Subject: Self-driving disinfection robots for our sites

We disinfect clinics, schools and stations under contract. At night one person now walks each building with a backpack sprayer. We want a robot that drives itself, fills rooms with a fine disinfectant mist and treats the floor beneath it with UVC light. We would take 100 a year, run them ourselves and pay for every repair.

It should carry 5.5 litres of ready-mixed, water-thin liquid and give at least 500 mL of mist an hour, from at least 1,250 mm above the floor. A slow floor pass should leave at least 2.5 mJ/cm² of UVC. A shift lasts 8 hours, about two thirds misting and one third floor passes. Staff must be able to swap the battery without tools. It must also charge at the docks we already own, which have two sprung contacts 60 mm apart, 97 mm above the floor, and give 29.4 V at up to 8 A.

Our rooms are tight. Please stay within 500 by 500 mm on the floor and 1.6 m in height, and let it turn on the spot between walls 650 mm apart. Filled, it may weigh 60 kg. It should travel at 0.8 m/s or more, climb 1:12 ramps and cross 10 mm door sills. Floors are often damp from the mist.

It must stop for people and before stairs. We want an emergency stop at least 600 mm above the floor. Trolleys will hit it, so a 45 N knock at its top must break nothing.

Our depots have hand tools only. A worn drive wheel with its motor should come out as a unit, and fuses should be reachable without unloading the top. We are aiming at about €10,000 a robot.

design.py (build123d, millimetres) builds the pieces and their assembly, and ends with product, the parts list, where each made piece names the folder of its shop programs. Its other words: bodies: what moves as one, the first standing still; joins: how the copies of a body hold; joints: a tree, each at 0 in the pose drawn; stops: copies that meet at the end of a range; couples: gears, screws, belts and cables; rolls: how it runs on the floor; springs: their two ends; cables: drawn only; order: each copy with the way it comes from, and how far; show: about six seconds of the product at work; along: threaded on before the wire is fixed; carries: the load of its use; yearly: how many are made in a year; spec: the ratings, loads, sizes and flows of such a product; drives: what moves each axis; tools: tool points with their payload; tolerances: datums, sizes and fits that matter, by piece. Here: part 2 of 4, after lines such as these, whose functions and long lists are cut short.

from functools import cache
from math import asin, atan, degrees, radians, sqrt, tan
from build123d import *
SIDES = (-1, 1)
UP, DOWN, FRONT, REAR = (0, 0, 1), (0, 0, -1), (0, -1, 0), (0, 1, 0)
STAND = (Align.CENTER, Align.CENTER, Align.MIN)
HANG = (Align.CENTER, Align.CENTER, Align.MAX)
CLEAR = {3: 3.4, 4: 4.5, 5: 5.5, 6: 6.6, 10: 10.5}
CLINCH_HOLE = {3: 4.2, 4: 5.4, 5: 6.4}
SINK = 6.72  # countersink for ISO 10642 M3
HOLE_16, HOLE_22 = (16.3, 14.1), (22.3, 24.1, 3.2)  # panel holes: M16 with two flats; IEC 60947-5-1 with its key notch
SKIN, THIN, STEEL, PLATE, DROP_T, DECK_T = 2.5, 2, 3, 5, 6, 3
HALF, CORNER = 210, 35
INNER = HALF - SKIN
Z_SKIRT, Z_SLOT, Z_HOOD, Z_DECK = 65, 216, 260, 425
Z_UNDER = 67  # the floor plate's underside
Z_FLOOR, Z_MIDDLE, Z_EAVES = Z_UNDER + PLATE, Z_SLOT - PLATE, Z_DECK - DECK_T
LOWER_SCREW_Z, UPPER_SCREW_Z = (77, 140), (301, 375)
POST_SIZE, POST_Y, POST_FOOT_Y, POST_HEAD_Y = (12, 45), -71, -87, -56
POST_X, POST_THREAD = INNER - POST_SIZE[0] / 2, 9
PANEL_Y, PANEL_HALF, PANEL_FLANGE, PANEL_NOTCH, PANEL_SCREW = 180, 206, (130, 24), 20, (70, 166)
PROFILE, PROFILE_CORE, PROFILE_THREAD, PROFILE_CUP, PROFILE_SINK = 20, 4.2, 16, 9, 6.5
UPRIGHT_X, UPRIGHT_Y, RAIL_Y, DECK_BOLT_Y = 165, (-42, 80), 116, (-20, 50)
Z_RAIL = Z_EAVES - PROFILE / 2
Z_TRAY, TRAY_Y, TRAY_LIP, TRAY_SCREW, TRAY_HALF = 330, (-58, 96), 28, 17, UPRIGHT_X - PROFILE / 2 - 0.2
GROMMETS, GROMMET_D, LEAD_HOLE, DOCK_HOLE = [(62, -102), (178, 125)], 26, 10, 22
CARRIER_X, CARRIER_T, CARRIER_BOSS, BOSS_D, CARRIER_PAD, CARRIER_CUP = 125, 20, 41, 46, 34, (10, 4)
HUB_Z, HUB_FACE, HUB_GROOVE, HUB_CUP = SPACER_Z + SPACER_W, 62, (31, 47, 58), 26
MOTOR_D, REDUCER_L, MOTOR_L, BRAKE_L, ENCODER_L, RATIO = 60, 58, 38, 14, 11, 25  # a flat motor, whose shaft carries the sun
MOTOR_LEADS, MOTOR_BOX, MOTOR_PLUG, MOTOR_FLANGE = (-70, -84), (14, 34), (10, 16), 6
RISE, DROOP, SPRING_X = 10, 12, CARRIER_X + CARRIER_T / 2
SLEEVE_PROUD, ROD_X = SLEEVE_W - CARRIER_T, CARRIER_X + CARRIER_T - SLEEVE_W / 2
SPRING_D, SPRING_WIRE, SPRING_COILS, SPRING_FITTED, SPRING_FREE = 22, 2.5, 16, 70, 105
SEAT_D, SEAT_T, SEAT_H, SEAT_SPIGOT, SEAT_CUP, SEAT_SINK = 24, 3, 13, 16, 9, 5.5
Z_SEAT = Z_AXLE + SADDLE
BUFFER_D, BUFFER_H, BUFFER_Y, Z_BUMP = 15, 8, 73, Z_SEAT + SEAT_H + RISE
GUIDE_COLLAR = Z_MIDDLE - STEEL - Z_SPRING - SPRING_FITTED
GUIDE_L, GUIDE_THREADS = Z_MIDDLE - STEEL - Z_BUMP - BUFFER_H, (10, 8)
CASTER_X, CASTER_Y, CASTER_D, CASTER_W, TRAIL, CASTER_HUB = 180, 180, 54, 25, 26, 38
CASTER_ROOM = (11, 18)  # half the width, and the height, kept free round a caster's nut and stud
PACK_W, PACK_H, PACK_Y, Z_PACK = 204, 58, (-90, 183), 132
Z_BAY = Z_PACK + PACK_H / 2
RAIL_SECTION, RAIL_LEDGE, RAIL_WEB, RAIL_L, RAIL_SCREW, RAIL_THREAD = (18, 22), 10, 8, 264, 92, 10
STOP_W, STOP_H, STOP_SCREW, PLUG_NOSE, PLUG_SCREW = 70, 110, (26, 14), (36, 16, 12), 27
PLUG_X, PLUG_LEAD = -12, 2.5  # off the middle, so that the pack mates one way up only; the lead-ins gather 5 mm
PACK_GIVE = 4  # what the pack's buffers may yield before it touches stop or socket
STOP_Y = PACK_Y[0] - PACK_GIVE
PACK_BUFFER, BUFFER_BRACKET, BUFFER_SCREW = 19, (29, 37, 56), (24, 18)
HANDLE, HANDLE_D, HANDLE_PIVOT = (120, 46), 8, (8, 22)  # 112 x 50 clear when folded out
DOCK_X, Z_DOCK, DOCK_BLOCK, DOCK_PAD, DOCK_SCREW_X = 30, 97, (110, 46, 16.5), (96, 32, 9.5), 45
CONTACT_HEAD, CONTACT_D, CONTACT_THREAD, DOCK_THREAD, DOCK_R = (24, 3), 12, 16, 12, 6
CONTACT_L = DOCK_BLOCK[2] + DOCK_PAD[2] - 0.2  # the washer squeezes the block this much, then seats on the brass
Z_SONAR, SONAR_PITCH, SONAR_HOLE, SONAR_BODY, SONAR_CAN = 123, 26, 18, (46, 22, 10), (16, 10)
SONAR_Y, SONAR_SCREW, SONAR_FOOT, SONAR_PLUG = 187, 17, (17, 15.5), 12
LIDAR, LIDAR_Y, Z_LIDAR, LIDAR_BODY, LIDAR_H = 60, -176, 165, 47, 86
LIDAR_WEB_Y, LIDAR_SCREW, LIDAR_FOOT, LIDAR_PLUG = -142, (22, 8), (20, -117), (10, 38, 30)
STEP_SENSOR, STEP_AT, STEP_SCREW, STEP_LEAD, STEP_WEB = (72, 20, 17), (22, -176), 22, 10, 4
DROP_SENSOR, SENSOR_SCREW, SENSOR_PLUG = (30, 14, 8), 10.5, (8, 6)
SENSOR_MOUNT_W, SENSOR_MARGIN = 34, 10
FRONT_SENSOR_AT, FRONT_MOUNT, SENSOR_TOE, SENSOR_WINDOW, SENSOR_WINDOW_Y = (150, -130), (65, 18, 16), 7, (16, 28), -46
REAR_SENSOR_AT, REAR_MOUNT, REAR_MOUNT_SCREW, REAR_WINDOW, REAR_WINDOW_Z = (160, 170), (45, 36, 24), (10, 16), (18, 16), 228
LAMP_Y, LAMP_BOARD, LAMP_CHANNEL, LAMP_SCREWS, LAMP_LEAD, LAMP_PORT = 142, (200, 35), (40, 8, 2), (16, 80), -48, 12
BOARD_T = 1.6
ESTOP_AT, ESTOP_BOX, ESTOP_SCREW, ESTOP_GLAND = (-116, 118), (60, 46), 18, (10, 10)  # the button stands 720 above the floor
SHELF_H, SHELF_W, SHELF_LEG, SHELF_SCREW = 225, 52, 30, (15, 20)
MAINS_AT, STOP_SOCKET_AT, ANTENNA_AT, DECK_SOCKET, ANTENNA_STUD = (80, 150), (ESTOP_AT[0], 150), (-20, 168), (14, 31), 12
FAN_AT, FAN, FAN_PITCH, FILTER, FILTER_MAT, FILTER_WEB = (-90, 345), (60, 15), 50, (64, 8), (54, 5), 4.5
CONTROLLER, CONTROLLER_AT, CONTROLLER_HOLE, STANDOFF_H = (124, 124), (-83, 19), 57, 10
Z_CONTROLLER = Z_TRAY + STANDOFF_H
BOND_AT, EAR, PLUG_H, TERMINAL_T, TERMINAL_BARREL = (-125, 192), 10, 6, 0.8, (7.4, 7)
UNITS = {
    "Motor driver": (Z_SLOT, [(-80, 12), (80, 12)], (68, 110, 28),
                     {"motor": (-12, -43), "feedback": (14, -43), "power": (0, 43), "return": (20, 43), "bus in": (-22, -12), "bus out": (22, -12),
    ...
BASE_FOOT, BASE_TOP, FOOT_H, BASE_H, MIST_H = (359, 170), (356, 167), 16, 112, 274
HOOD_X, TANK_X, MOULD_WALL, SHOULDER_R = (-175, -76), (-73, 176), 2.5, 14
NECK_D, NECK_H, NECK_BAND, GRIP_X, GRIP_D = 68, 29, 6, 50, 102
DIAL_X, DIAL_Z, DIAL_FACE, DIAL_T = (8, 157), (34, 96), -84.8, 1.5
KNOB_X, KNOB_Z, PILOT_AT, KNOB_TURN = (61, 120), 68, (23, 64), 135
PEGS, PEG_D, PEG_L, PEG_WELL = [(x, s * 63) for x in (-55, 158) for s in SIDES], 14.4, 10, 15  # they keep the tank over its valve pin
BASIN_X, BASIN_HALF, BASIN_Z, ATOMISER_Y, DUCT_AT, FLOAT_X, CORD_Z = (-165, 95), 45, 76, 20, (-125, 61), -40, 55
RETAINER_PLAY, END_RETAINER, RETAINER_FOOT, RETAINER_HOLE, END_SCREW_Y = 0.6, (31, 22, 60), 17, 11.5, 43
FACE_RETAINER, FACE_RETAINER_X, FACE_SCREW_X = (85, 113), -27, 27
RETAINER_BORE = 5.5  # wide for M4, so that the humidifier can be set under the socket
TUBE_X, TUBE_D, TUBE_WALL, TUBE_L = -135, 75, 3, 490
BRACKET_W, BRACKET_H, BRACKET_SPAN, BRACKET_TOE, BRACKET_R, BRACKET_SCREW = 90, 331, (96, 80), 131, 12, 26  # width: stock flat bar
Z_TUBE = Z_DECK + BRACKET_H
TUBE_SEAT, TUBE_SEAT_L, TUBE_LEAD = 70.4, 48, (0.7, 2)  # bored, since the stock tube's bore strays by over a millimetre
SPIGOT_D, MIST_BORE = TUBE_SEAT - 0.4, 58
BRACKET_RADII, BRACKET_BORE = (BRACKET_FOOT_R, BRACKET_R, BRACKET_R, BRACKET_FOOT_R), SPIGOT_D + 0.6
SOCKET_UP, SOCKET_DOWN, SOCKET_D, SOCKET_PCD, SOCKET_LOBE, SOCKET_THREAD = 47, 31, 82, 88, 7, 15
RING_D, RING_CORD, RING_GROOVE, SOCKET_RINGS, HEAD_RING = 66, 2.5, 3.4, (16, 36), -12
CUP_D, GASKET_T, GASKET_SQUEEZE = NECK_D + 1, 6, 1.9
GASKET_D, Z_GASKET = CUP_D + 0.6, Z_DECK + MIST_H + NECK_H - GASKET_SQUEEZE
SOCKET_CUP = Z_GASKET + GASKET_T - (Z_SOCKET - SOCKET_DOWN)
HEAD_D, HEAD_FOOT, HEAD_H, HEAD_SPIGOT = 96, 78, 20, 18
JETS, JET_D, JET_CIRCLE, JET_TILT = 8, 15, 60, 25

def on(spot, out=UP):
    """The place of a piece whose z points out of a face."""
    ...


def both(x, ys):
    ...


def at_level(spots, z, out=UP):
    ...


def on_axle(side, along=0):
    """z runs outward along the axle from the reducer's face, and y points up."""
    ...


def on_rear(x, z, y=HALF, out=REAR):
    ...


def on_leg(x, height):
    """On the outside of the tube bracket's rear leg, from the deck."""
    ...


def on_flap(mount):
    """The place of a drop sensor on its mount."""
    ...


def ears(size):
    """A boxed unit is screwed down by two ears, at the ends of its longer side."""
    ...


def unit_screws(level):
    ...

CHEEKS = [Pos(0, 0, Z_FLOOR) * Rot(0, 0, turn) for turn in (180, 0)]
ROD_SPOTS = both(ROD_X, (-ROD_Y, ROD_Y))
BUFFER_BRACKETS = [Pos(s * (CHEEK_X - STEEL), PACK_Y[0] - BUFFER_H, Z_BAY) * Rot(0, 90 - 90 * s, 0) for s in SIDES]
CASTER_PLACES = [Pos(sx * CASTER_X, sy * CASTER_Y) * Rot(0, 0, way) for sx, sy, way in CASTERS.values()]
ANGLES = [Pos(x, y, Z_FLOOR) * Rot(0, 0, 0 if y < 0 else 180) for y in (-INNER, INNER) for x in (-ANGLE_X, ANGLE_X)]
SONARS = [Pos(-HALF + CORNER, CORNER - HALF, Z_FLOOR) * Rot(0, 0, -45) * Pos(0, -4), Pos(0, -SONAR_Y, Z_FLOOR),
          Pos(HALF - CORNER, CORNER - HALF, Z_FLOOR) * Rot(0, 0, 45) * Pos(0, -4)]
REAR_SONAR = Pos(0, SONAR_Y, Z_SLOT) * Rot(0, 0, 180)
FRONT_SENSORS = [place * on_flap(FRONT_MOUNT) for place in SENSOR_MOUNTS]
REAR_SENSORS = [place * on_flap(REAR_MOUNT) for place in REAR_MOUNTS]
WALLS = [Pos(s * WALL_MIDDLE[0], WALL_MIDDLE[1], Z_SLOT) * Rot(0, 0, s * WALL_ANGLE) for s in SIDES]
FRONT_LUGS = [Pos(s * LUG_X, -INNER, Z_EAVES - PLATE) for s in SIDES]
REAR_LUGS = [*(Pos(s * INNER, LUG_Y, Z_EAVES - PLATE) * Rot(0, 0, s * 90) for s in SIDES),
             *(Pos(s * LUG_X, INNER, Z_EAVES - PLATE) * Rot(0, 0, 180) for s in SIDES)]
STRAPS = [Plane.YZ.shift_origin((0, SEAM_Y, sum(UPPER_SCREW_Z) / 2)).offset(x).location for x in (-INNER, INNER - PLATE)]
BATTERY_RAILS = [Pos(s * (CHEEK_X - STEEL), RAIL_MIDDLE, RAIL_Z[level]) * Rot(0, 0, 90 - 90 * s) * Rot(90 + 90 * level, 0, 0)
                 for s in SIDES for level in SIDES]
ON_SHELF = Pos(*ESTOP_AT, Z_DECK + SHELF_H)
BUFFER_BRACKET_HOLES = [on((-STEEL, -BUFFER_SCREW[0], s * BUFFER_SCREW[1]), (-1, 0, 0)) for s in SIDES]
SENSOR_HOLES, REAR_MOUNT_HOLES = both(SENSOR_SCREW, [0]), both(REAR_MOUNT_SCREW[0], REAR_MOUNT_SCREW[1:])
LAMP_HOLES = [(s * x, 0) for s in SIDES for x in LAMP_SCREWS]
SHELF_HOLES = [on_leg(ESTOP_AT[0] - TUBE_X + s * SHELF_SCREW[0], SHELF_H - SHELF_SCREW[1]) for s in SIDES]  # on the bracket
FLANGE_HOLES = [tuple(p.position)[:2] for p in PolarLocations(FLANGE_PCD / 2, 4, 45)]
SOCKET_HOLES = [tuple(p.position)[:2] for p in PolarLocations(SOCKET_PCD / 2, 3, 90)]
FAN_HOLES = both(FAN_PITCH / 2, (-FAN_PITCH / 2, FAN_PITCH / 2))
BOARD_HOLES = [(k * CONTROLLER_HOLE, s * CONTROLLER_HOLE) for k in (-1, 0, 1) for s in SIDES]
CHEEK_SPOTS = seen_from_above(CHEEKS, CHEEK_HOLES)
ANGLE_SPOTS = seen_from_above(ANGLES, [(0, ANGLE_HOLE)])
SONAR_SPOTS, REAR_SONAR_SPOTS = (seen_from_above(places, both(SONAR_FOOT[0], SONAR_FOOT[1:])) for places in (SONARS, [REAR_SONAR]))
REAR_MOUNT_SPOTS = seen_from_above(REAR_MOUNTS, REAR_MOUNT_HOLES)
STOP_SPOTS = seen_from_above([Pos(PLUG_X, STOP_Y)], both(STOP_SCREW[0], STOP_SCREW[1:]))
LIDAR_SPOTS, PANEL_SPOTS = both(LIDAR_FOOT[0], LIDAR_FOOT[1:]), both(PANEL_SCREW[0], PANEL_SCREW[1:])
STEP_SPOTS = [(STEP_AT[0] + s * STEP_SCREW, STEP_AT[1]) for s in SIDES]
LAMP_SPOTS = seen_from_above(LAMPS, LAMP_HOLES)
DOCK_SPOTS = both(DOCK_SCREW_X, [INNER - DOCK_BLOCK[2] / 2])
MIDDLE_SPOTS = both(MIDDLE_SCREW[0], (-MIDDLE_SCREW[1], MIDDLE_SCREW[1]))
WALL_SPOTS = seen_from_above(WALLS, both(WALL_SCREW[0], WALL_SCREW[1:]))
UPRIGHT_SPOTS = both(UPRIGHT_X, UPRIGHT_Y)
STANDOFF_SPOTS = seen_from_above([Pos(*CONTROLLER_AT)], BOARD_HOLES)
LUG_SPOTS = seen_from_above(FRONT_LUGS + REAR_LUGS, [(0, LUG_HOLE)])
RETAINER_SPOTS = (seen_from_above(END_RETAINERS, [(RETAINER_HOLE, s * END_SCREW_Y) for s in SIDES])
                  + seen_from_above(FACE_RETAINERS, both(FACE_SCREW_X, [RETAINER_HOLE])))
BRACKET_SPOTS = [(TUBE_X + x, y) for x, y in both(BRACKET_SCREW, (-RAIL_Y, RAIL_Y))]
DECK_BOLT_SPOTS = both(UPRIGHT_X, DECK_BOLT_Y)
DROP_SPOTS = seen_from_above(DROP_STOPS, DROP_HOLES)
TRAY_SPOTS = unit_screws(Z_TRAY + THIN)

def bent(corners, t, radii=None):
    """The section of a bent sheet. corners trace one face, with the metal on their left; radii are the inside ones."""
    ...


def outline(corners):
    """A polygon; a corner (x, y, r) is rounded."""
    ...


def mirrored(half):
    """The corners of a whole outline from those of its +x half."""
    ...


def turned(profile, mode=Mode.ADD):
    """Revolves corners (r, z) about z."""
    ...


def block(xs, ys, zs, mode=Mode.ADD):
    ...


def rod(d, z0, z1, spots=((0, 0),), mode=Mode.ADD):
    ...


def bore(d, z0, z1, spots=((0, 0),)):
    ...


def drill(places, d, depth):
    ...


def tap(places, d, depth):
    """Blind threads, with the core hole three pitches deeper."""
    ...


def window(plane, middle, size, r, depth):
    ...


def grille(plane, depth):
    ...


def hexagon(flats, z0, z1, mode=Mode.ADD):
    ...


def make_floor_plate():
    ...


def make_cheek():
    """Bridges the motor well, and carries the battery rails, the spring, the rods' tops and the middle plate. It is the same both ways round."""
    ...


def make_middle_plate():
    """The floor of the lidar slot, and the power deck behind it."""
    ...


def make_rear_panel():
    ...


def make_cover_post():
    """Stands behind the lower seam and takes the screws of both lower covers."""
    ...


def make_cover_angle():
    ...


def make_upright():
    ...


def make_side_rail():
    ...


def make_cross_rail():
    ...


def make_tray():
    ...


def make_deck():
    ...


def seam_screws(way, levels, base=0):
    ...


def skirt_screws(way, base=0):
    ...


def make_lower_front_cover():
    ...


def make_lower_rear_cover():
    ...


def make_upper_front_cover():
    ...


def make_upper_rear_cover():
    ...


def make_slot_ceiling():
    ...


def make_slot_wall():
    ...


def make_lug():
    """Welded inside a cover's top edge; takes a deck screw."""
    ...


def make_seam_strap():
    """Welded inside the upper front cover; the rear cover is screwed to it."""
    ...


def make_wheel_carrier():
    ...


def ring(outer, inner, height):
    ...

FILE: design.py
def guide_profile():
    r = BUFFER_D / 2
    return [(0, -GUIDE_L), (r - 0.5, -GUIDE_L), (r, 0.5 - GUIDE_L), (r, -GUIDE_COLLAR), (SEAT_D / 2, -GUIDE_COLLAR), (SEAT_D / 2, -0.5),
            (SEAT_D / 2 - 0.5, 0), (0, 0)]


def make_spring_guide():
    """Hangs from the cheek, keeps the spring straight and carries the bump stop."""
    with BuildPart() as part:
        turned(guide_profile())
        tap([on((0, 0, 0))], 5, GUIDE_THREADS[0])
        tap([on((0, 0, -GUIDE_L), DOWN)], 4, GUIDE_THREADS[1])
    return part.part


def make_spring():
    return ring(SPRING_D, SPRING_D - 2 * SPRING_WIRE, SPRING_FITTED)


def make_buffer():
    with BuildPart() as part:
        rod(BUFFER_D, 0, BUFFER_H)
        rod(4, -6, 0)
    return part.part


def make_caster_stem():
    with BuildPart() as part:
        turned([(0, 55.3), (11, 55.3), (11, 56.9), (6, 56.9), (6, 62), (20, 62), (20, Z_UNDER - 1), (19, Z_UNDER), (5, Z_UNDER),
                (5, Z_UNDER + 19), (4, Z_UNDER + 20), (0, Z_UNDER + 20)])
    return part.part


def make_caster_fork():
    axle, gap = (TRAIL, CASTER_D / 2), CASTER_W / 2 + 0.3
    with BuildPart() as part:
        with BuildSketch(Plane.XZ) as leg:
            with BuildLine():
                Polyline((-16, 57), (-16, 60), (20, 60), (20, 57))
                CenterArc(axle, 9, 0, 360)
            make_hull()
            with Locations(axle):
                Circle(16)  # thread guard
        extrude(leg.sketch, amount=gap + 2, both=True)
        block((-30, 60), (-gap, gap), (0, 57), Mode.SUBTRACT)
        rod(44, 57, 61.95)
        bore(12.1, 57, 62)
        with Locations(on((TRAIL, 0, CASTER_D / 2), REAR)):
            Cylinder(3, 2 * gap + 18)
        with BuildSketch(Plane.XZ.offset(gap + 2), Plane.XZ.offset(-gap - 7)):
            with Locations(axle):
                RegularPolygon(5, 6, major_radius=False)
        extrude(amount=5)
    return part.part


def make_caster_hub():
    with BuildPart() as part:
        rod(CASTER_HUB, -CASTER_W / 2, CASTER_W / 2)
        bore(6.06, -CASTER_W, CASTER_W)
    return part.part


def make_caster_tread():
    half = CASTER_W / 2
    with BuildPart() as part:
        turned([(CASTER_HUB / 2, -half), (CASTER_D / 2, -half, 5), (CASTER_D / 2, half, 5), (CASTER_HUB / 2, half)])
    return part.part


# ---------------------------------------------------------------- battery bay

def make_battery_rail():
    """The origin lies on the face against the cheek, level with the screws."""
    (width, height), low = RAIL_SECTION, -RAIL_LEDGE / 2
    with BuildPart() as part:
        section = [(0, low), (0, low + height), (-RAIL_WEB, low + height), (-RAIL_WEB, -low), (-width, -low), (-width, low)]
        extrude(Plane.XZ * outline(section), amount=RAIL_L / 2, both=True)
        tap([on((0, s * RAIL_SCREW, 0), (1, 0, 0)) for s in SIDES], 4, RAIL_THREAD)
    return part.part


def make_battery_stop():
    """Carries the socket; its slots set how deep that enters the pack."""
    level = Z_BAY - Z_FLOOR
    with BuildPart() as part:
        extrude(Plane.YZ * bent([(-STEEL, STOP_H), (-STEEL, 0), (STOP_SCREW[1] + 9, 0)], STEEL), amount=STOP_W / 2, both=True)
        window(Plane.XZ, (0, level), (PLUG_NOSE[0] + 2, PLUG_NOSE[1] + 2), 1, STEEL)
        drill([on((s * PLUG_SCREW, 0, level), REAR) for s in SIDES], 3, STEEL)
        with BuildSketch(), Locations(*both(STOP_SCREW[0], STOP_SCREW[1:])):
            SlotOverall(CLEAR[5] + 3, CLEAR[5], rotation=90)
        extrude(amount=STEEL, mode=Mode.SUBTRACT)
    return part.part


def make_buffer_bracket():
    """Leads the pack's knocks into the cheek. The origin is the corner against the cheek; it is the same both ways up."""
    reach, length, height = BUFFER_BRACKET
    with BuildPart() as part:
        extrude(bent([(0, -length), (0, 0), (-reach, 0)], STEEL), amount=height / 2, both=True)
        drill([on((-PACK_BUFFER, 0, 0), REAR)], 4, STEEL)
        drill(BUFFER_BRACKET_HOLES, CLEAR[5], STEEL)
    return part.part


def make_battery_socket():
    """Its nose points along -z, through the battery stop, and floats in its body."""
    width, height, length = PLUG_NOSE
    with BuildPart() as part:
        Box(width, height, length + PACK_GIVE + STEEL, align=HANG)
        chamfer(part.edges().group_by(Axis.Z)[0], PLUG_LEAD)
        Box(2 * PLUG_SCREW + 12, height + 8, 5, align=STAND)
        Box(width, height + 2, 19, align=STAND)
        bore(CLEAR[3], 0, 5, both(PLUG_SCREW, [0]))
    return part.part


def make_battery():
    length, (width, height, depth), (out, up) = PACK_Y[1] - PACK_Y[0], PLUG_NOSE, HANDLE_PIVOT
    eye = (HANDLE[0] + HANDLE_D) / 2 + 0.5
    with BuildPart() as part:
        block((-PACK_W / 2, PACK_W / 2), (0, length), (-PACK_H / 2, PACK_H / 2))
        with Locations((PLUG_X, 0, 0)):
            Box(width + 0.6, depth + PACK_GIVE, height + 0.6, align=(Align.CENTER, Align.MIN, Align.CENTER), mode=Mode.SUBTRACT)
        chamfer(part.edges().group_by(Axis.Y)[0], PLUG_LEAD)
        for s in SIDES:
            block((s * eye, s * (eye + 8)), (length, length + out + 6), (up - 6, up + 6))
            drill([on((s * eye, length + out, up), (-s, 0, 0))], 5.1, 8)
    return part.part


def make_battery_handle():
    """A bail that hangs flat behind the pack; it swings about x."""
    half, drop = HANDLE[0] / 2, HANDLE[1]
    with BuildPart() as part:
        with BuildLine(Plane.XZ) as path:
            FilletPolyline((-half, 5), (-half, -drop), (half, -drop), (half, 5), radius=10)
        with BuildSketch(Plane.XY.offset(5)) as section, Locations((-half, 0)):
            Circle(HANDLE_D / 2)
        sweep(section.sketch, path.line)
        with Locations(*(on((s * half, 0, 0), (s, 0, 0)) for s in SIDES)):
            Cylinder(2.5, 12, align=STAND)
    return part.part


def barrel(d, length, bezel, height):
    """A threaded barrel through a panel, under its bezel; two flats (M16) or a key (22 mm) keep it from turning."""
    rod(d, -length, 0)
    if d == 16:
        for s in SIDES:
            block((-d, d), (s * (HOLE_16[1] - 0.1) / 2, s * d), (-length, 0), Mode.SUBTRACT)
    else:
        block((-1.5, 1.5), (-d / 2 - 1.7, 0), (-1.8, 0))
    turned([(0, 0), (bezel / 2, 0), (bezel / 2, height - 0.8), (bezel / 2 - 0.8, height), (0, height)])


def make_latch_body():
    with BuildPart() as part:
        barrel(16, 16, 22, 3.2)
        bore(8.06, -12, 4)
    return part.part


def make_latch_wing():
    with BuildPart() as part:
        rod(8, -12, 4)
        with BuildSketch(Plane.XY.offset(3.3)):
            SlotCenterPoint((12.5, 0), (0, 0), 14)
        extrude(amount=3)
        block((-7, 16), (-2.5, 2.5), (6.3, 20))
    return part.part


def make_dock_block():
    """z points out of the rear cover, whose inner face is z = 0."""
    (width, height, thick), (pad_w, pad_h, pad_t), foot = DOCK_BLOCK, DOCK_PAD, Z_FLOOR - Z_DOCK
    with BuildPart() as part:
        block((-width / 2, width / 2), (foot, foot + height), (-thick, 0))
        with BuildSketch():
            RectangleRounded(pad_w, pad_h, DOCK_R)
        extrude(amount=pad_t)
        bore(CONTACT_D, -thick, pad_t, both(DOCK_X, [0]))
        tap([on((s * DOCK_SCREW_X, foot, -thick / 2), FRONT) for s in SIDES], 5, DOCK_THREAD)
    return part.part


def contact_profile():
    r, h, boss = CONTACT_HEAD[0] / 2, CONTACT_HEAD[1], (CONTACT_D - 0.2) / 2
    return [(0, -CONTACT_L), (boss - 0.6, -CONTACT_L), (boss, 0.6 - CONTACT_L), (boss, 0), (r, 0), (r, h - 1), (r - 1, h), (0, h)]


def make_dock_contact():
    with BuildPart() as part:
        turned(contact_profile())
        tap([on((0, 0, -CONTACT_L), DOWN)], 6, CONTACT_THREAD)
    return part.part


# ---------------------------------------------------------------- sensors and electrics

def make_sonar_mount():
    level = Z_SONAR - Z_FLOOR
    with BuildPart() as part:
        section = bent([(0, level + SONAR_BODY[1] / 2), (0, 0), (SONAR_FOOT[1] + 8, 0)], STEEL)
        extrude(Plane.YZ * section, amount=SONAR_BODY[0] / 2, both=True)
        block((-CASTER_ROOM[0], CASTER_ROOM[0]), (0, SONAR_FOOT[1] + 8), (0, CASTER_ROOM[1]), Mode.SUBTRACT)  # straddles a caster's nut
        drill([on((s * SONAR_SCREW, 0, level), FRONT) for s in SIDES], CLEAR[4], STEEL)
        bore(CLEAR[4], 0, STEEL, both(SONAR_FOOT[0], SONAR_FOOT[1:]))
    return part.part


def make_sonar():
    (_, height, thick), (can_d, can_l), cans = SONAR_BODY, SONAR_CAN, both(SONAR_PITCH / 2, [0])
    with BuildPart() as part:
        Box(*SONAR_BODY, align=STAND)
        for s in SIDES:
            block((s * SONAR_PLUG - 5, s * SONAR_PLUG + 5), (0, height / 2 + 4), (2, thick - 2))
        rod(can_d, thick, thick + can_l, cans)
        bore(can_d - 5, thick + can_l - 1.5, thick + can_l, cans)
        bore(4, 0, 7, both(SONAR_SCREW, [0]))
    return part.part


def make_sonar_face():
    with BuildPart() as part:
        rod(SONAR_CAN[0] - 5, -1.5, -0.3)
    return part.part


def make_lidar_mount():
    shelf = Z_LIDAR - Z_FLOOR - STEEL
    with BuildPart() as part:
        section = bent([(LIDAR_Y - LIDAR / 2 + 6, shelf), (LIDAR_WEB_Y, shelf), (LIDAR_WEB_Y, 0), (LIDAR_FOOT[1] + 9, 0)], STEEL)
        extrude(Plane.YZ * section, amount=LIDAR / 2, both=True)
        bore(CLEAR[3], shelf, shelf + STEEL, both(LIDAR_SCREW[0], (LIDAR_Y - LIDAR_SCREW[1], LIDAR_Y + LIDAR_SCREW[1])))
        bore(CLEAR[5], 0, STEEL, LIDAR_SPOTS)
    return part.part


def make_lidar():
    plug_x, plug_y, plug_z = LIDAR_PLUG
    with BuildPart() as part:
        with BuildSketch():
            RectangleRounded(LIDAR, LIDAR, 5)
        extrude(amount=LIDAR_BODY)
        turned([(0, LIDAR_BODY), (27, LIDAR_BODY), (27, LIDAR_BODY + 2), (25, LIDAR_BODY + 3), (20.5, LIDAR_H, 2), (0, LIDAR_H)])
        bore(5, LIDAR_BODY - 2, LIDAR_BODY, both(24.5, (-24.5, 24.5)))
        block((-18, 18), (0, plug_y + 8), (4, plug_z - 10))
        rod(12, plug_z - 10, plug_z, both(plug_x, [plug_y]))
        bore(3, 0, 7, both(LIDAR_SCREW[0], (-LIDAR_SCREW[1], LIDAR_SCREW[1])))
    return part.part


def make_step_sensor():
    height, holes = STEP_SENSOR[2], both(STEP_SCREW, [0])
    with BuildPart() as part:
        Box(*STEP_SENSOR, align=HANG)
        fillet(part.edges().filter_by(Axis.Z), 3)
        block((5 - STEP_SCREW, STEP_SCREW - 5), (-STEP_SENSOR[1], STEP_SENSOR[1]), (-1.5, 0), Mode.SUBTRACT)
        block((-STEP_SENSOR[0], -5 - STEP_SCREW), (-STEP_SENSOR[1], STEP_SENSOR[1]), (-1.5, 0), Mode.SUBTRACT)
        bore(CLEAR[4], -height, 0, holes)
        bore(9, -height, -STEP_WEB, holes)
        bore(8, -height, 1 - height, both(6, [0]))
    return part.part


def make_drop_sensor():
    """Looks along z; its plug goes back through what it is screwed to."""
    with BuildPart() as part:
        Box(*DROP_SENSOR, align=STAND)
        fillet(part.edges().filter_by(Axis.Z), 3)
        rod(SENSOR_PLUG[0], -SENSOR_PLUG[1], 0)
        bore(4.5, DROP_SENSOR[2] - 1, DROP_SENSOR[2], both(3, [0]))
        bore(3, 0, 6.5, SENSOR_HOLES)
    return part.part


def sensor_flap(mount):
    """A foot and a leaning flap, under which a drop sensor hangs."""
    tilt, rise, foot = mount
    tip = Vector(-rise - SENSOR_MARGIN, 0).rotate(Axis.Z, -tilt)
    extrude(Plane.YZ * bent([(tip.X, tip.Y), (0, 0), (foot, 0)], SKIN), amount=SENSOR_MOUNT_W / 2, both=True)
    drill([on_flap(mount)], LEAD_HOLE, SKIN)
    drill([on_flap(mount) * Pos(x, y) for x, y in SENSOR_HOLES], CLEAR[3], SKIN)


def make_sensor_mount():
    """Welded on the slot's ceiling."""
    with BuildPart() as part:
        sensor_flap(FRONT_MOUNT)
    return part.part


def make_rear_sensor_mount():
    """Screwed on the middle plate, high above the casters' sweep."""
    with BuildPart() as part:
        sensor_flap(REAR_MOUNT)
        bore(CLEAR[4], 0, SKIN, REAR_MOUNT_HOLES)
    return part.part


def make_lamp_channel():
    width, height, wall = LAMP_CHANNEL
    with BuildPart() as part:
        Box(LAMP_BOARD[0], width, height, align=STAND)
        with Locations((0, 0, wall)):
            Box(LAMP_BOARD[0], width - 2 * wall, height, align=STAND, mode=Mode.SUBTRACT)
        bore(CLEAR[3], 0, wall, LAMP_HOLES)
        bore(LAMP_PORT, 0, wall, [(LAMP_LEAD, 0)])
    return part.part


def bare_board(size, holes):
    with BuildPart() as part:
        Box(*size, BOARD_T, align=STAND)
        bore(3.2, 0, BOARD_T, holes)
    return part.part


def make_lamp_board():
    """The two boards' 36 UVC LEDs give 0.68 W: over 3 mJ/cm2 on a strip 200 wide in a floor pass at 0.08 m/s. The mist does the rest of the room."""
    return bare_board(LAMP_BOARD, LAMP_HOLES)


def make_controller_board():
    return bare_board(CONTROLLER, BOARD_HOLES)


def make_unit(name):
    """A bought electrical unit: a case with two ears and its plugs; the large ones have fins."""
    _, _, (length, width, height), plugs = UNITS[name]
    holes = ears((length, width))
    with BuildPart() as part:
        with BuildSketch():
            RectangleRounded(length, width, 3)
        extrude(amount=height)
        if length * width > 6000:
            with Locations(*((s * length / 2, 0, z) for s in SIDES for z in range(8, height - 2, 5))):
                Box(6, width - 12, 2.5, mode=Mode.SUBTRACT)
        with Locations(*holes):
            Box(*((EAR, 18) if length > width else (18, EAR)), 3, align=STAND)
        bore(CLEAR[4], 0, 3, holes)
        with Locations(*at_level(plugs.values(), height)):
            Box(12, 10, PLUG_H, align=STAND)
    return part.part


def make_rotary_switch():
    with BuildPart() as part:
        barrel(22, 26, 30, 4)
        rod(20, 4, 9)
        block((-3, 3), (-13, 13), (9, 22))
    return part.part


def make_key_switch():
    with BuildPart() as part:
        barrel(22, 26, 30, 4)
        rod(20, 4, 14)
        block((-1, 1), (-4, 4), (2, 14), Mode.SUBTRACT)
    return part.part


def make_charge_socket():
    with BuildPart() as part:
        barrel(16, 18, 21, 3)
        rod(15, 3, 9)
        bore(12, 2, 9)
    return part.part


def make_stop_shelf():
    """Screwed to the tube bracket's rear leg; it has the bracket's origin."""
    x, y = ESTOP_AT[0] - TUBE_X, ESTOP_AT[1]
    corners = [(y + ESTOP_BOX[0] / 2, SHELF_H), *(tuple(on_leg(x, z).position)[1:] for z in (SHELF_H, SHELF_H - SHELF_LEG))]
    with BuildPart() as part:
        extrude(Plane.YZ.offset(x) * bent(corners, THIN), amount=SHELF_W / 2, both=True)
        drill([place * Pos(0, 0, THIN) for place in SHELF_HOLES], CLEAR[4], THIN)
        bore(CLEAR[4], SHELF_H - THIN, SHELF_H, [(x + s * ESTOP_SCREW, y) for s in SIDES])
        bore(ESTOP_GLAND[0] + 2, SHELF_H - THIN, SHELF_H, [(x, y)])
    return part.part


def make_stop_body():
    side, height = ESTOP_BOX
    with BuildPart() as part:
        with BuildSketch():
            RectangleRounded(side, side, 6)
        extrude(amount=height)
        fillet(part.edges().group_by(Axis.Z)[-1], 3)
        rod(30, height, height + 8)
        rod(ESTOP_GLAND[0], -ESTOP_GLAND[1], 0)
        bore(14.1, height - 8, height + 8)
        bore(4, 0, 8, both(ESTOP_SCREW, [0]))
    return part.part


def make_stop_mushroom():
    with BuildPart() as part:
        turned([(0, -4), (7, -4), (7, 12), (20, 14), (20, 23, 4), (0, 25)])
    return part.part


def make_antenna():
    with BuildPart() as part:
        rod(16, -ANTENNA_STUD, 0)
        turned([(0, 0), (23, 0), (22, 15, 5), (0, 15)])
    return part.part


def make_fan():
    side, thick = FAN
    with BuildPart() as part:
        with BuildSketch():
            RectangleRounded(side, side, 4)
            Circle(side / 2 - 1.5, mode=Mode.SUBTRACT)
            Circle(13)
            with PolarLocations(20, 7):
                Rectangle(19, 2, rotation=25)
        extrude(amount=thick)
        with BuildSketch(Plane.XY.offset(thick)):  # finger guard
            for r in (23, 18):
                Circle(r + 0.6)
                Circle(r - 0.6, mode=Mode.SUBTRACT)
        extrude(amount=-1.5)
        bore(4, 0, thick, FAN_HOLES)
    return part.part


def make_fan_filter():
    """The fan draws through it, and keeps the bay under filtered air."""
    side, thick = FILTER
    with BuildPart() as part:
        with BuildSketch():
            RectangleRounded(side, side, 4)
        extrude(amount=thick)
        bore(FILTER_MAT[0], 0, FILTER_MAT[1])
        grille(Plane.XY, thick)
        bore(CLEAR[4], 0, thick, FAN_HOLES)
        bore(8.5, FILTER_WEB, thick, FAN_HOLES)
    return part.part


def make_filter_mat():
    with BuildPart() as part:
        rod(FILTER_MAT[0], 0, FILTER_MAT[1])
    return part.part


def make_grommet(hole, sheet):
    with BuildPart() as part:
        rod(hole + 4, 0, 2)
        rod(hole, -sheet - 1, 0)
        bore(hole - 3, -sheet - 1, 2)
    return part.part


def make_earth_terminal():
    with BuildPart() as part:
        rod(9, 0, TERMINAL_T)
        block((0, 8), (-2, 2), (0, TERMINAL_T))
        block((8, 16), (-2, 2), (0, 4))
        bore(4.3, 0, TERMINAL_T)
    return part.part


def make_dock_terminal():
    with BuildPart() as part:
        rod(12, 0, TERMINAL_T)
        rod(4, 0, TERMINAL_BARREL[1], [(0, TERMINAL_BARREL[0])])
        bore(6.4, 0, TERMINAL_T)
    return part.part


def make_deck_socket():
    """A sealed socket, with its plug in it and the plug's cord grip on top."""
    length, height = DECK_SOCKET
    with BuildPart() as part:
        barrel(16, length, 21, 3)
        turned([(0, 3), (7, 3), (7, 6), (9.5, 6), (9.5, 16), (7.5, 16), (7.5, 24), (5, height), (0, height)])
    return part.part


# ---------------------------------------------------------------- humidifier, bought whole

def make_humidifier_base():
    with BuildPart() as part:
        for size, z in ((BASE_FOOT, FOOT_H), (BASE_TOP, BASE_H)):
            with BuildSketch(Plane.XY.offset(z)):
                RectangleRounded(*size, 6)
        loft(ruled=True)
        with BuildSketch(Plane.XY.offset(FOOT_H)):
            RectangleRounded(BASE_TOP[0] - 6, BASE_TOP[1] - 6, 3)
        extrude(amount=BASE_H - FOOT_H - 3, mode=Mode.SUBTRACT)
        for wall, mode in ((MOULD_WALL, Mode.ADD), (0, Mode.SUBTRACT)):
            block((BASIN_X[0] - wall, BASIN_X[1] + wall), (-BASIN_HALF - wall, BASIN_HALF + wall), (BASIN_Z - wall, BASE_H), mode)
        rod(PEG_WELL + 2 * MOULD_WALL, BASE_H - PEG_L - 3, BASE_H, PEGS)
        bore(PEG_WELL, BASE_H - PEG_L - 0.5, BASE_H, PEGS)
        rod(6, BASIN_Z, BASIN_Z + 6, [(GRIP_X, 0)])  # lifts the tank's valve
        rod(24, BASE_H, BASE_H + 28, [DUCT_AT])
        bore(20, BASE_H - 3, BASE_H + 28, [DUCT_AT])
        bore(20, BASIN_Z - MOULD_WALL, BASIN_Z, [(TUBE_X, s * ATOMISER_Y) for s in SIDES])
        bore(8, BASIN_Z - MOULD_WALL, BASIN_Z, [(FLOAT_X, 0)])
        block(DIAL_X, (DIAL_FACE - 2, DIAL_FACE + DIAL_T), DIAL_Z, Mode.SUBTRACT)
        drill([on((x, DIAL_FACE, z), FRONT) for x, z in [*((x, KNOB_Z) for x in KNOB_X), PILOT_AT]], 9, 10)
        drill([on((MAINS_AT[0], BASE_FOOT[1] / 2, CORD_Z), REAR)], 6.5, 10)
    return part.part


def make_humidifier_floor():
    with BuildPart() as part:
        with BuildSketch(Plane.XY.offset(FOOT_H)):
            RectangleRounded(BASE_TOP[0] - 6, BASE_TOP[1] - 6, 3)
            with Locations((-85, 0)), GridLocations(8, 0, 8, 1):
                SlotOverall(60, 3, rotation=90, mode=Mode.SUBTRACT)  # air inlet
        extrude(amount=3)
    return part.part


def make_humidifier_foot():
    with BuildPart() as part:
        Cone(11, 13, FOOT_H, align=STAND)
    return part.part


def vessel(xs, halves, lean, floor):
    """The skin of hood and tank: leaning walls under rounded shoulders, hollow inside."""
    for wall, mode in ((0, Mode.ADD), (MOULD_WALL, Mode.SUBTRACT)):
        with BuildPart() as solid:
            for z, half, x1 in ((BASE_H + wall * floor, halves[0], xs[1]), (MIST_H - wall, halves[1], xs[1] - lean)):
                with BuildSketch(Plane.XY.offset(z)), Locations(((xs[0] + x1) / 2, 0)):
                    Rectangle(x1 - xs[0] - 2 * wall, 2 * (half - wall))
            loft(ruled=True, mode=Mode.ADD)
            fillet(solid.edges().group_by(Axis.Z)[-1].filter_by(Axis.X), SHOULDER_R - wall)
            if not wall:
                ends = solid.faces().sort_by(Axis.X)
                fillet([e for face in (ends[0], ends[-1]) for e in face.edges() if e.center().Z > BASE_H + 1], 3)
        yield solid.part, mode


def make_mist_hood():
    neck = [(TUBE_X, 0)]
    with BuildPart() as part:
        for solid, mode in list(vessel(HOOD_X, (80, 78), 0, 0)):
            add(solid, mode=mode)
        rod(NECK_D - 6, MIST_H, MIST_H + NECK_BAND, neck)
        rod(NECK_D, MIST_H + NECK_BAND, MIST_H + NECK_H, neck)
        bore(NECK_D - 12, MIST_H - MOULD_WALL, MIST_H + NECK_H, neck)
    return part.part


def make_tank():
    filler = [(GRIP_X, 0)]
    with BuildPart() as part:
        for solid, mode in list(vessel(TANK_X, (81, 77), 4, 1)):
            add(solid, mode=mode)
        bore(GRIP_D - 6, MIST_H - MOULD_WALL, MIST_H, filler)
        rod(PEG_D, BASE_H - PEG_L, BASE_H, PEGS)
        chamfer(part.edges().group_by(Axis.Z)[0], 2)
        rod(50, BASE_H - 18, BASE_H, filler)
        bore(44, BASE_H - 18, BASE_H + MOULD_WALL, filler)
    return part.part


def make_tank_grip():
    """The dish in the tank's top, with the bar by which it is carried."""
    r = GRIP_D / 2
    with BuildPart() as part:
        turned([(0, -42), (7, -35), (27, -30), (29, -21), (39, -20), (r - 3, -MOULD_WALL), (r - 3, 0), (r, 0), (r - 1, 2), (r - 6, 2),
                (36, -17), (25, -18), (23, -27), (0, -31)])
        block((5 - r, r - 5), (-8, 8), (-5, 1.5))
    return part.part

def make_tank_cap():
    with BuildPart() as part:
        turned([(2.6, -18), (2.6, -20), (18, -20), (18, -22), (29, -22), (29, -2), (25, -2), (25, -18)])
        bore(7, -20, -18, [tuple(p.position)[:2] for p in PolarLocations(10, 4)])
    return part.part


def make_tank_valve():
    with BuildPart() as part:
        turned([(0, 0), (6, 0), (6, 2), (2.5, 2), (2.5, 16), (15, 16), (15, 19), (0, 19)])
    return part.part


def make_dial_plate():
    with BuildPart() as part:
        block(DIAL_X, DIAL_Z, (-DIAL_T, 0))
        bore(9, -DIAL_T, 0, [*((x, KNOB_Z) for x in KNOB_X), PILOT_AT])
        with BuildSketch():
            with Locations(*((x, KNOB_Z) for x in KNOB_X)), PolarLocations(20, 19, 90 - KNOB_TURN, 2 * KNOB_TURN, endpoint=True):
                Rectangle(4, 1.2)
        extrude(amount=-0.4, mode=Mode.SUBTRACT)
    return part.part


def make_potentiometer():
    with BuildPart() as part:
        rod(9, -4.3, 0)
        rod(22, -16, -4.3)
        bore(6.05, -12, 0)
    return part.part


def make_knob():
    with BuildPart() as part:
        turned([(0, -12), (3, -12), (3, 0.3), (15.5, 0.3), (15.5, 2.5), (12.5, 4), (11.5, 16, 1.5), (0, 16)])
        bore(3, 5, 16, [tuple(p.position)[:2] for p in PolarLocations(12.6, 12, 15)])
        block((-0.6, 0.6), (3, 12), (15.4, 16), Mode.SUBTRACT)  # pointer
    return part.part


def make_pilot_lamp():
    with BuildPart() as part:
        turned([(0, -14), (4.5, -14), (4.5, 0), (5.5, 0), (5, 3.5, 3), (0, 4)])
    return part.part


def make_atomiser():
    with BuildPart() as part:
        rod(20, 0, MOULD_WALL - 1)
        rod(34, -12, 0)
    return part.part


def make_float_switch():
    with BuildPart() as part:
        turned([(0, -10), (4, -10), (4, 0), (8, 0), (8, 2), (4, 2), (4, 6), (11, 6), (11, 20), (4, 20), (4, 28), (0, 28)])
    return part.part


def make_blower():
    """Hangs from its outlet under the air duct."""
    with BuildPart() as part:
        block((-13, 13), (-12, 12), (-43, 0))
        with Locations(on((19, 0, -43), REAR)):
            Cylinder(32, 24)
            Cylinder(28, 21, mode=Mode.SUBTRACT)
        drill([on((19, -12, -43), FRONT)], 38, 3)
        bore(20, -43, 0)
    return part.part


def make_atomiser_board():
    with BuildPart() as part:
        Box(170, 90, BOARD_T, align=STAND)
        block((50, 80), (-35, -5), (0, 28))  # transformer
        for fin in range(-80, -54, 6):
            block((fin, fin + 2), (-18, 18), (0, 20))
        rod(16, 0, 24, [(25, -22), (5, -22)])
    return part.part


# ---------------------------------------------------------------- retainers, bracket, tube and head

def make_end_retainer():
    """Wraps one end of the humidifier; its inner face is x = 0."""
    (height, wing, foot_half), half = END_RETAINER, BASE_FOOT[1] / 2 + RETAINER_PLAY + THIN
    with BuildPart() as part:
        extrude(bent([(-wing, -half), (THIN, -half), (THIN, half), (-wing, half)], THIN), amount=height)
        block((0, THIN), (-foot_half - THIN, foot_half + THIN), (0, 2 * THIN + 1), Mode.SUBTRACT)
        extrude(Plane.XZ * bent([(0, height), (0, 0), (RETAINER_FOOT, 0)], THIN), amount=foot_half, both=True)
        bore(RETAINER_BORE, 0, THIN, [(RETAINER_HOLE, s * END_SCREW_Y) for s in SIDES])
    return part.part


def make_face_retainer():
    width, height = FACE_RETAINER
    with BuildPart() as part:
        extrude(Plane.YZ * bent([(0, height), (0, 0), (RETAINER_FOOT, 0)], THIN), amount=width / 2, both=True)
        bore(RETAINER_BORE, 0, THIN, both(FACE_SCREW_X, [RETAINER_HOLE]))
    return part.part


def bracket_corners():
    """The outer face, from toe to toe."""
    return mirrored([(BRACKET_TOE, STEEL), (BRACKET_SPAN[0], STEEL), (BRACKET_SPAN[1], BRACKET_H)])


def make_tube_bracket():
    with BuildPart() as part:
        extrude(Plane.YZ * bent(bracket_corners(), STEEL, BRACKET_RADII), amount=BRACKET_W / 2, both=True)
        bore(BRACKET_BORE, BRACKET_H - STEEL, BRACKET_H)
        bore(CLEAR[4], BRACKET_H - STEEL, BRACKET_H, SOCKET_HOLES)
        bore(CLEAR[5], 0, STEEL, both(BRACKET_SCREW, (-RAIL_Y, RAIL_Y)))
        drill(SHELF_HOLES, 4, STEEL)
    return part.part


def ring_groove(z, r=SPIGOT_D / 2):
    """Corners of an O-ring groove in a spigot, going up: 12% squeeze in the tube."""
    half = RING_GROOVE / 2
    return [(r, z - half), (RING_D / 2, z - half), (RING_D / 2, z + half), (r, z + half)]


def socket_collar():
    with BuildSketch() as shape:
        Circle(SOCKET_D / 2)
        with Locations(*SOCKET_HOLES):
            Circle(SOCKET_LOBE)
        fillet([v for v in shape.vertices() if abs(Vector(v).length - SOCKET_D / 2) < 0.01 and abs(v.Y) > 0.01], 6)
    return shape.sketch


def socket_nose():
    return [(SPIGOT_D / 2, SOCKET_UP - 3), (SPIGOT_D / 2 - 1.2, SOCKET_UP)]


def socket_cup():
    r, floor = CUP_D / 2, SOCKET_CUP - SOCKET_DOWN
    return [(r + 1, -SOCKET_DOWN), (r, 1 - SOCKET_DOWN), (r, floor), (MIST_BORE / 2, floor)]


def make_tube_socket():
    """Screwed under the bracket by three ribs; its cup goes over the humidifier's neck, its spigot into the tube."""
    with BuildPart() as part:
        extrude(socket_collar(), amount=-SOCKET_DOWN)
        turned([(0, 0), (SPIGOT_D / 2, 0), *(c for z in SOCKET_RINGS for c in ring_groove(z)), *socket_nose(), (0, SOCKET_UP)])
        turned([(0, -SOCKET_DOWN), *socket_cup(), (MIST_BORE / 2, SOCKET_UP), (0, SOCKET_UP)], Mode.SUBTRACT)
        tap(at_level(SOCKET_HOLES, 0), 4, SOCKET_THREAD)
    return part.part


def make_neck_gasket():
    """Closed-cell EPDM foam, drawn free; it sticks in the socket's cup."""
    return ring(GASKET_D, MIST_BORE - 2, GASKET_T)


def tube_seat():
    """From the tube's end inward, with a 20 degree lead-in for the O-rings."""
    r = TUBE_SEAT / 2
    return [(r + TUBE_LEAD[0], 0), (r, TUBE_LEAD[1]), (r, TUBE_SEAT_L), (TUBE_D / 2 - TUBE_WALL, TUBE_SEAT_L + TUBE_LEAD[1])]


def make_mist_tube():
    with BuildPart() as part:
        turned([(TUBE_D / 2, 0), *tube_seat(), *((r, TUBE_L - z) for r, z in tube_seat()[::-1]), (TUBE_D / 2, TUBE_L)])
    return part.part


def make_spray_head():
    """A flared chamber with a ring of jets; the cone in its roof spreads the mist and drips condensate back."""
    r, lip = SPIGOT_D / 2 - 0.2, HEAD_D / 2  # a printed spigot needs more play
    with BuildPart() as part:
        turned([(MIST_BORE / 2, -HEAD_SPIGOT), (r - 1, -HEAD_SPIGOT), (r, 2.5 - HEAD_SPIGOT), *ring_groove(HEAD_RING, r), (r, 0), (HEAD_FOOT / 2, 0),
                (lip, 10), (lip, 12), (lip - 1.5, 14.5), (lip, 17), (lip, HEAD_H - 1), (lip - 1, HEAD_H), (0, HEAD_H), (0, 4), (1.5, 4),
                (20, HEAD_H - 3), (lip - 5, HEAD_H - 3), (lip - 5, 10), (MIST_BORE / 2, 0)])
        for spoke in PolarLocations(JET_CIRCLE / 2, JETS).locations:
            drill([spoke * Pos(0, 0, HEAD_H) * Rot(0, JET_TILT, 0) * Pos(0, 0, 4)], JET_D, 12)
    return part.part


def make_o_ring():
    with BuildPart() as part:
        Torus((RING_D + RING_CORD) / 2, RING_CORD / 2)
    return part.part


# ---------------------------------------------------------------- standard fasteners

# Head diameter, head height and key size
HEADS = {"ISO4762": {4: (7, 4, 3), 5: (8.5, 5, 4)}, "ISO7380": {3: (5.7, 1.65, 2), 4: (7.6, 2.2, 2.5), 5: (9.5, 2.75, 3), 6: (10.5, 3.3, 4)},
         "ISO10642": {3: (SINK, 1.86, 2)}}
CAP, BUTTON, FLUSH = HEADS
WASHER_T, SMALL_WASHER = 1.6, (10, 5.3, 1)


@cache
def make_screw(standard, d, length):
    across, high, key = HEADS[standard][d]
    head = {CAP: [(d / 2, 0), (across / 2, 0), (across / 2, 0.9 * high), (across / 2 - 0.1 * high, high), (0, high)],
            BUTTON: [(d / 2, 0), (across / 2, 0), (across / 2, 0.15 * high), (0.4 * across, 0.65 * high), (0.23 * across, high), (0, high)],
            FLUSH: [(d / 2, -high), (across / 2, 0), (0, 0)]}[standard]
    top = head[-1][1]
    with BuildPart() as part:
        turned([(0, -length), (0.38 * d, -length), (d / 2, 0.12 * d - length), *head])
        hexagon(key, top - 0.55 * high, top, Mode.SUBTRACT)
    return part.part


def make_nut(d, flats, height, collar=0):
    with BuildPart() as part:
        hexagon(flats, 0, height)
        if collar:
            rod(0.94 * flats, height, height + collar)
        bore(d, 0, height + collar)
    return part.part


def make_washer():
    return ring(18, 6.4, WASHER_T)


def make_clinch_nut(d, across):
    with BuildPart() as part:
        rod(across, 0, 2)
        rod(CLINCH_HOLE[d], -0.9, 0)
        bore(d, -0.9, 2)
    return part.part


def make_slot_nut():
    """Its origin lies on the profile's face. It slides along y, and its sprung ball keeps it where it is put."""
    with BuildPart() as part:
        extrude(Plane.XZ.offset(5) * outline(mirrored([(2.9, -0.4), (2.9, -1.8), (5, -1.8), (5, -3.4), (3.3, -5.2)])), amount=-16)
        bore(5, -6, 0)
        with Locations((0, 7, -4.6)):
            Sphere(1.5)
    return part.part


TRAY_BOLTS = [(s, y, Z_TRAY + TRAY_SCREW) for s in SIDES for y in UPRIGHT_Y]
CROSS_RAILS = [Rot(0, 0, turn) * Plane((-UPRIGHT_X - PROFILE / 2, RAIL_Y, Z_RAIL), DOWN, (1, 0, 0)).location for turn in (180, 0)]
SIDE_RAILS = [Plane((s * UPRIGHT_X, PROFILE / 2 - RAIL_Y, Z_RAIL), (-1, 0, 0), REAR).location for s in SIDES]
SONAR_PLACES = [place * Plane.XZ.shift_origin((0, 0, Z_SONAR - Z_FLOOR)).location for place in (*SONARS, REAR_SONAR)]
BATTERY_SOCKET = on_rear(PLUG_X, Z_BAY, STOP_Y - STEEL, FRONT)
HANDLE_AT = (0, PACK_Y[1] + HANDLE_PIVOT[0], Z_BAY + HANDLE_PIVOT[1])
DOCK_BLOCK_PLACE = Plane((0, INNER, Z_DOCK), (-1, 0, 0), REAR).location
DOCK_WASHERS = [on_rear(s * DOCK_X, Z_DOCK, INNER - DOCK_BLOCK[2], FRONT) for s in SIDES]
DOCK_TERMINALS = [place * Pos(0, 0, WASHER_T) for place in DOCK_WASHERS]
BUFFER_BRACKET_SCREWS = [place * hole for place in BUFFER_BRACKETS for hole in BUFFER_BRACKET_HOLES]
BUFFERS = [*at_level(both(ROD_X, (-BUFFER_Y, BUFFER_Y)), Z_UNDER), *at_level(both(SPRING_X, [0]), Z_BUMP + BUFFER_H, DOWN),
           *(place * on((-PACK_BUFFER, 0, 0), REAR) for place in BUFFER_BRACKETS)]
CLINCH_NUTS = [*at_level(MIDDLE_SPOTS, Z_MIDDLE - STEEL, DOWN), *at_level(PANEL_SPOTS, Z_MIDDLE - THIN, DOWN),
               *(place * on((0, 0, -2 * STEEL), DOWN) for place in BUFFER_BRACKET_SCREWS),
               *(on((s * (TRAY_HALF - THIN), y, z), (-s, 0, 0)) for s, y, z in TRAY_BOLTS)]
BRACKET_WASHERS = at_level(BRACKET_SPOTS, Z_DECK + STEEL)
SLOT_NUTS = [*(Pos(x, y, Z_EAVES) for x, y in DECK_BOLT_SPOTS), *(Pos(x, y, Z_EAVES) * Rot(0, 0, -90) for x, y in BRACKET_SPOTS)]

# Standard, thread, length and places of each kind of screw
SCREWS = {
    "Rod screw, thread lock": (BUTTON, 6, 16, at_level(ROD_SPOTS, Z_UNDER - DROP_T, DOWN)),
    "Buffer bracket screw": (BUTTON, 5, 10, BUFFER_BRACKET_SCREWS),
    "Drop stop screw, thread lock": (BUTTON, 5, 10, at_level(DROP_SPOTS, Z_UNDER - DROP_T, DOWN)),
    "Cheek screw, thread lock": (BUTTON, 5, 8, at_level(CHEEK_SPOTS, Z_FLOOR + STEEL)),
    "Bracket screw": (BUTTON, 5, 12, [place * Pos(0, 0, SMALL_WASHER[2]) for place in BRACKET_WASHERS]),
    "Mount screw": (BUTTON, 5, 8, at_level(STOP_SPOTS + LIDAR_SPOTS + ANGLE_SPOTS, Z_FLOOR + STEEL) + at_level(PANEL_SPOTS, Z_FLOOR + THIN)),
    "Middle plate screw": (BUTTON, 5, 10, at_level(MIDDLE_SPOTS + PANEL_SPOTS, Z_SLOT)),
    "Guide screw, thread lock": (BUTTON, 5, 10, at_level(both(SPRING_X, [0]), Z_MIDDLE)),
    "Tray screw": (CAP, 5, 20, [on((s * (UPRIGHT_X + PROFILE / 2 - PROFILE_SINK), y, z), (s, 0, 0)) for s, y, z in TRAY_BOLTS]),
    "Deck bolt": (BUTTON, 5, 8, at_level(DECK_BOLT_SPOTS, Z_DECK)),
    "Seat screw, thread lock": (CAP, 5, 16, at_level(both(SPRING_X, [0]), Z_SEAT + SEAT_H - SEAT_SINK)),
    "Upright screw": (CAP, 5, 16, at_level(UPRIGHT_SPOTS, Z_MIDDLE, DOWN)),
    "Dock screw": (CAP, 5, 16, at_level(DOCK_SPOTS, Z_UNDER, DOWN)),
    "Reducer screw, thread lock": (CAP, 5, 25, [on_axle(s, CARRIER_T - CARRIER_CUP[1]) * Pos(x, y) for s in SIDES for x, y in FLANGE_HOLES]),
    "Rail screw": (CAP, 5, 25, at_level(UPRIGHT_SPOTS, Z_EAVES - PROFILE_SINK)
                   + [on((x, y - PROFILE_SINK * s, Z_RAIL), (0, s, 0)) for s in SIDES for x, y in both(UPRIGHT_X, [s * (RAIL_Y + PROFILE / 2)])]),
    "Wheel screw, thread lock": (BUTTON, 6, 16, [on_axle(s, HUB_FACE + WASHER_T) for s in SIDES]),
    "Contact screw": (BUTTON, 6, 16, [place * Pos(0, 0, TERMINAL_T) for place in DOCK_TERMINALS]),
    "Motor screw, thread lock": (CAP, 4, 12, [on_axle(s, -REDUCER_L - MOTOR_FLANGE) * on((x, y, 0), DOWN) for s in SIDES for x, y in FLANGE_HOLES]),
    "Battery rail screw": (BUTTON, 4, 12, [place * on((STEEL, s * RAIL_SCREW, 0), (1, 0, 0)) for place in BATTERY_RAILS for s in SIDES]),
    "Post screw": (BUTTON, 4, 12, at_level(both(POST_X, [POST_FOOT_Y]), Z_UNDER, DOWN) + at_level(both(POST_X, [POST_HEAD_Y]), Z_SLOT)),
    "Socket screw": (CAP, 4, 16, [Pos(TUBE_X + x, y, Z_TUBE) for x, y in SOCKET_HOLES]),
    "Plug screw": (BUTTON, 3, 8, [BATTERY_SOCKET * Pos(s * PLUG_SCREW, 0, 5) for s in SIDES]),
    "Sonar screw": (BUTTON, 4, 8, [place * on((s * SONAR_SCREW, 0, -STEEL), DOWN) for place in SONAR_PLACES for s in SIDES]),
    "Sonar mount screw": (BUTTON, 4, 8, at_level(SONAR_SPOTS, Z_FLOOR + STEEL) + at_level(REAR_SONAR_SPOTS, Z_SLOT + STEEL)),
    "Front sensor screw": (BUTTON, 3, 8, [place * on((x, y, -SKIN), DOWN) for place in FRONT_SENSORS for x, y in SENSOR_HOLES]),
    "Rear sensor screw": (BUTTON, 3, 8, [place * on((x, y, -SKIN), DOWN) for place in REAR_SENSORS for x, y in SENSOR_HOLES]),
    "Rear mount screw": (BUTTON, 4, 8, at_level(REAR_MOUNT_SPOTS, Z_SLOT + SKIN)),
    "Shelf screw, thread lock": (BUTTON, 4, 6, [Pos(TUBE_X, 0, Z_DECK) * place * Pos(0, 0, THIN) for place in SHELF_HOLES]),
    "Stop box screw": (BUTTON, 4, 8, [ON_SHELF * on((s * ESTOP_SCREW, 0, -THIN), DOWN) for s in SIDES]),
    "Step sensor screw": (BUTTON, 4, 8, at_level(STEP_SPOTS, Z_UNDER - STEP_WEB, DOWN)),
    "Wall screw": (BUTTON, 4, 8, at_level(WALL_SPOTS, Z_SLOT + SKIN)),
    "Power unit screw, thread lock": (BUTTON, 4, 8, at_level(unit_screws(Z_SLOT), Z_SLOT + 3)),
    "Tray unit screw, thread lock": (BUTTON, 4, 8, at_level(TRAY_SPOTS, Z_TRAY + THIN + 3)),
    "Earth screw": (BUTTON, 4, 6, at_level([BOND_AT], Z_SLOT + TERMINAL_T)),
    "Fan screw": (BUTTON, 4, 12, [on_rear(FAN_AT[0] + x, FAN_AT[1] + z, HALF + FILTER_WEB) for x, z in FAN_HOLES]),
    "Retainer screw": (BUTTON, 4, 8, at_level(RETAINER_SPOTS, Z_DECK + THIN)),
    "Lidar screw": (BUTTON, 3, 8, at_level(both(LIDAR_SCREW[0], (LIDAR_Y - LIDAR_SCREW[1], LIDAR_Y + LIDAR_SCREW[1])), Z_LIDAR - STEEL, DOWN)),
    "Lamp screw": (BUTTON, 3, 8, at_level(LAMP_SPOTS, Z_UNDER - LAMP_CHANNEL[2] - BOARD_T, DOWN)),
    "Board screw": (BUTTON, 3, 8, at_level(STANDOFF_SPOTS, Z_CONTROLLER + BOARD_T)),
    "Cover screw": (FLUSH, 3, 8, skirt_screws(-1) + skirt_screws(1) + seam_screws(1, UPPER_SCREW_Z)),
    "Deck screw": (FLUSH, 3, 8, at_level(LUG_SPOTS, Z_DECK)),
}


def placed(piece, places):
    return [place * piece for place in places]


def screws(name):
    return placed(make_screw(*SCREWS[name][:3]), SCREWS[name][3])


def units(name):
    return placed(make_unit(name), [Pos(x, y, UNITS[name][0]) for x, y in UNITS[name][1]])


def on_axles(piece, *alongs):
    return placed(piece, [on_axle(s, along) for s in SIDES for along in alongs or [0]])


if __name__ == "__main__":
    motor_end = -REDUCER_L - MOTOR_L
    caster_wheels = [place * on((TRAIL, 0, CASTER_D / 2), REAR) for place in CASTER_PLACES]
    assembly = Compound(children=[
        Pos(0, 0, Z_UNDER) * make_floor_plate(),  # Floor plate-1
        *placed(make_cheek(), CHEEKS),  # Cheek
        Pos(0, 0, Z_MIDDLE) * make_middle_plate(),  # Middle plate-1
        Pos(0, PANEL_Y, Z_FLOOR) * make_rear_panel(),  # Rear panel-1
        *placed(make_cover_post(), [Pos(s * POST_X, POST_Y, Z_FLOOR) for s in SIDES]),  # Cover post
        *placed(make_cover_angle(), ANGLES),  # Cover angle
        *placed(make_upright(), [Pos(s * UPRIGHT_X, y, Z_SLOT) * Rot(0, 0, -90 * s) for s in SIDES for y in UPRIGHT_Y]),  # Upright
        *placed(make_side_rail(), SIDE_RAILS),  # Side rail
        *placed(make_cross_rail(), CROSS_RAILS),  # Cross rail
        Pos(0, 0, Z_TRAY) * make_tray(),  # Electronics tray-1
        Pos(0, 0, Z_EAVES) * make_deck(),  # Deck-1
        Pos(0, 0, Z_SKIRT) * make_lower_front_cover(),  # Lower front cover-1
        Pos(0, 0, Z_SKIRT) * make_lower_rear_cover(),  # Lower rear cover-1
        Pos(0, 0, Z_HOOD) * make_upper_front_cover(),  # Upper front cover-1
        Pos(0, 0, Z_SLOT) * make_upper_rear_cover(),  # Upper rear cover-1
        Pos(0, 0, Z_HOOD) * make_slot_ceiling(),  # Slot ceiling-1
        *placed(make_slot_wall(), WALLS),  # Slot wall
        *placed(make_lug(), FRONT_LUGS + REAR_LUGS),  # Lug
        *placed(make_seam_strap(), STRAPS),  # Seam strap
        *on_axles(make_wheel_carrier()),  # Wheel carrier
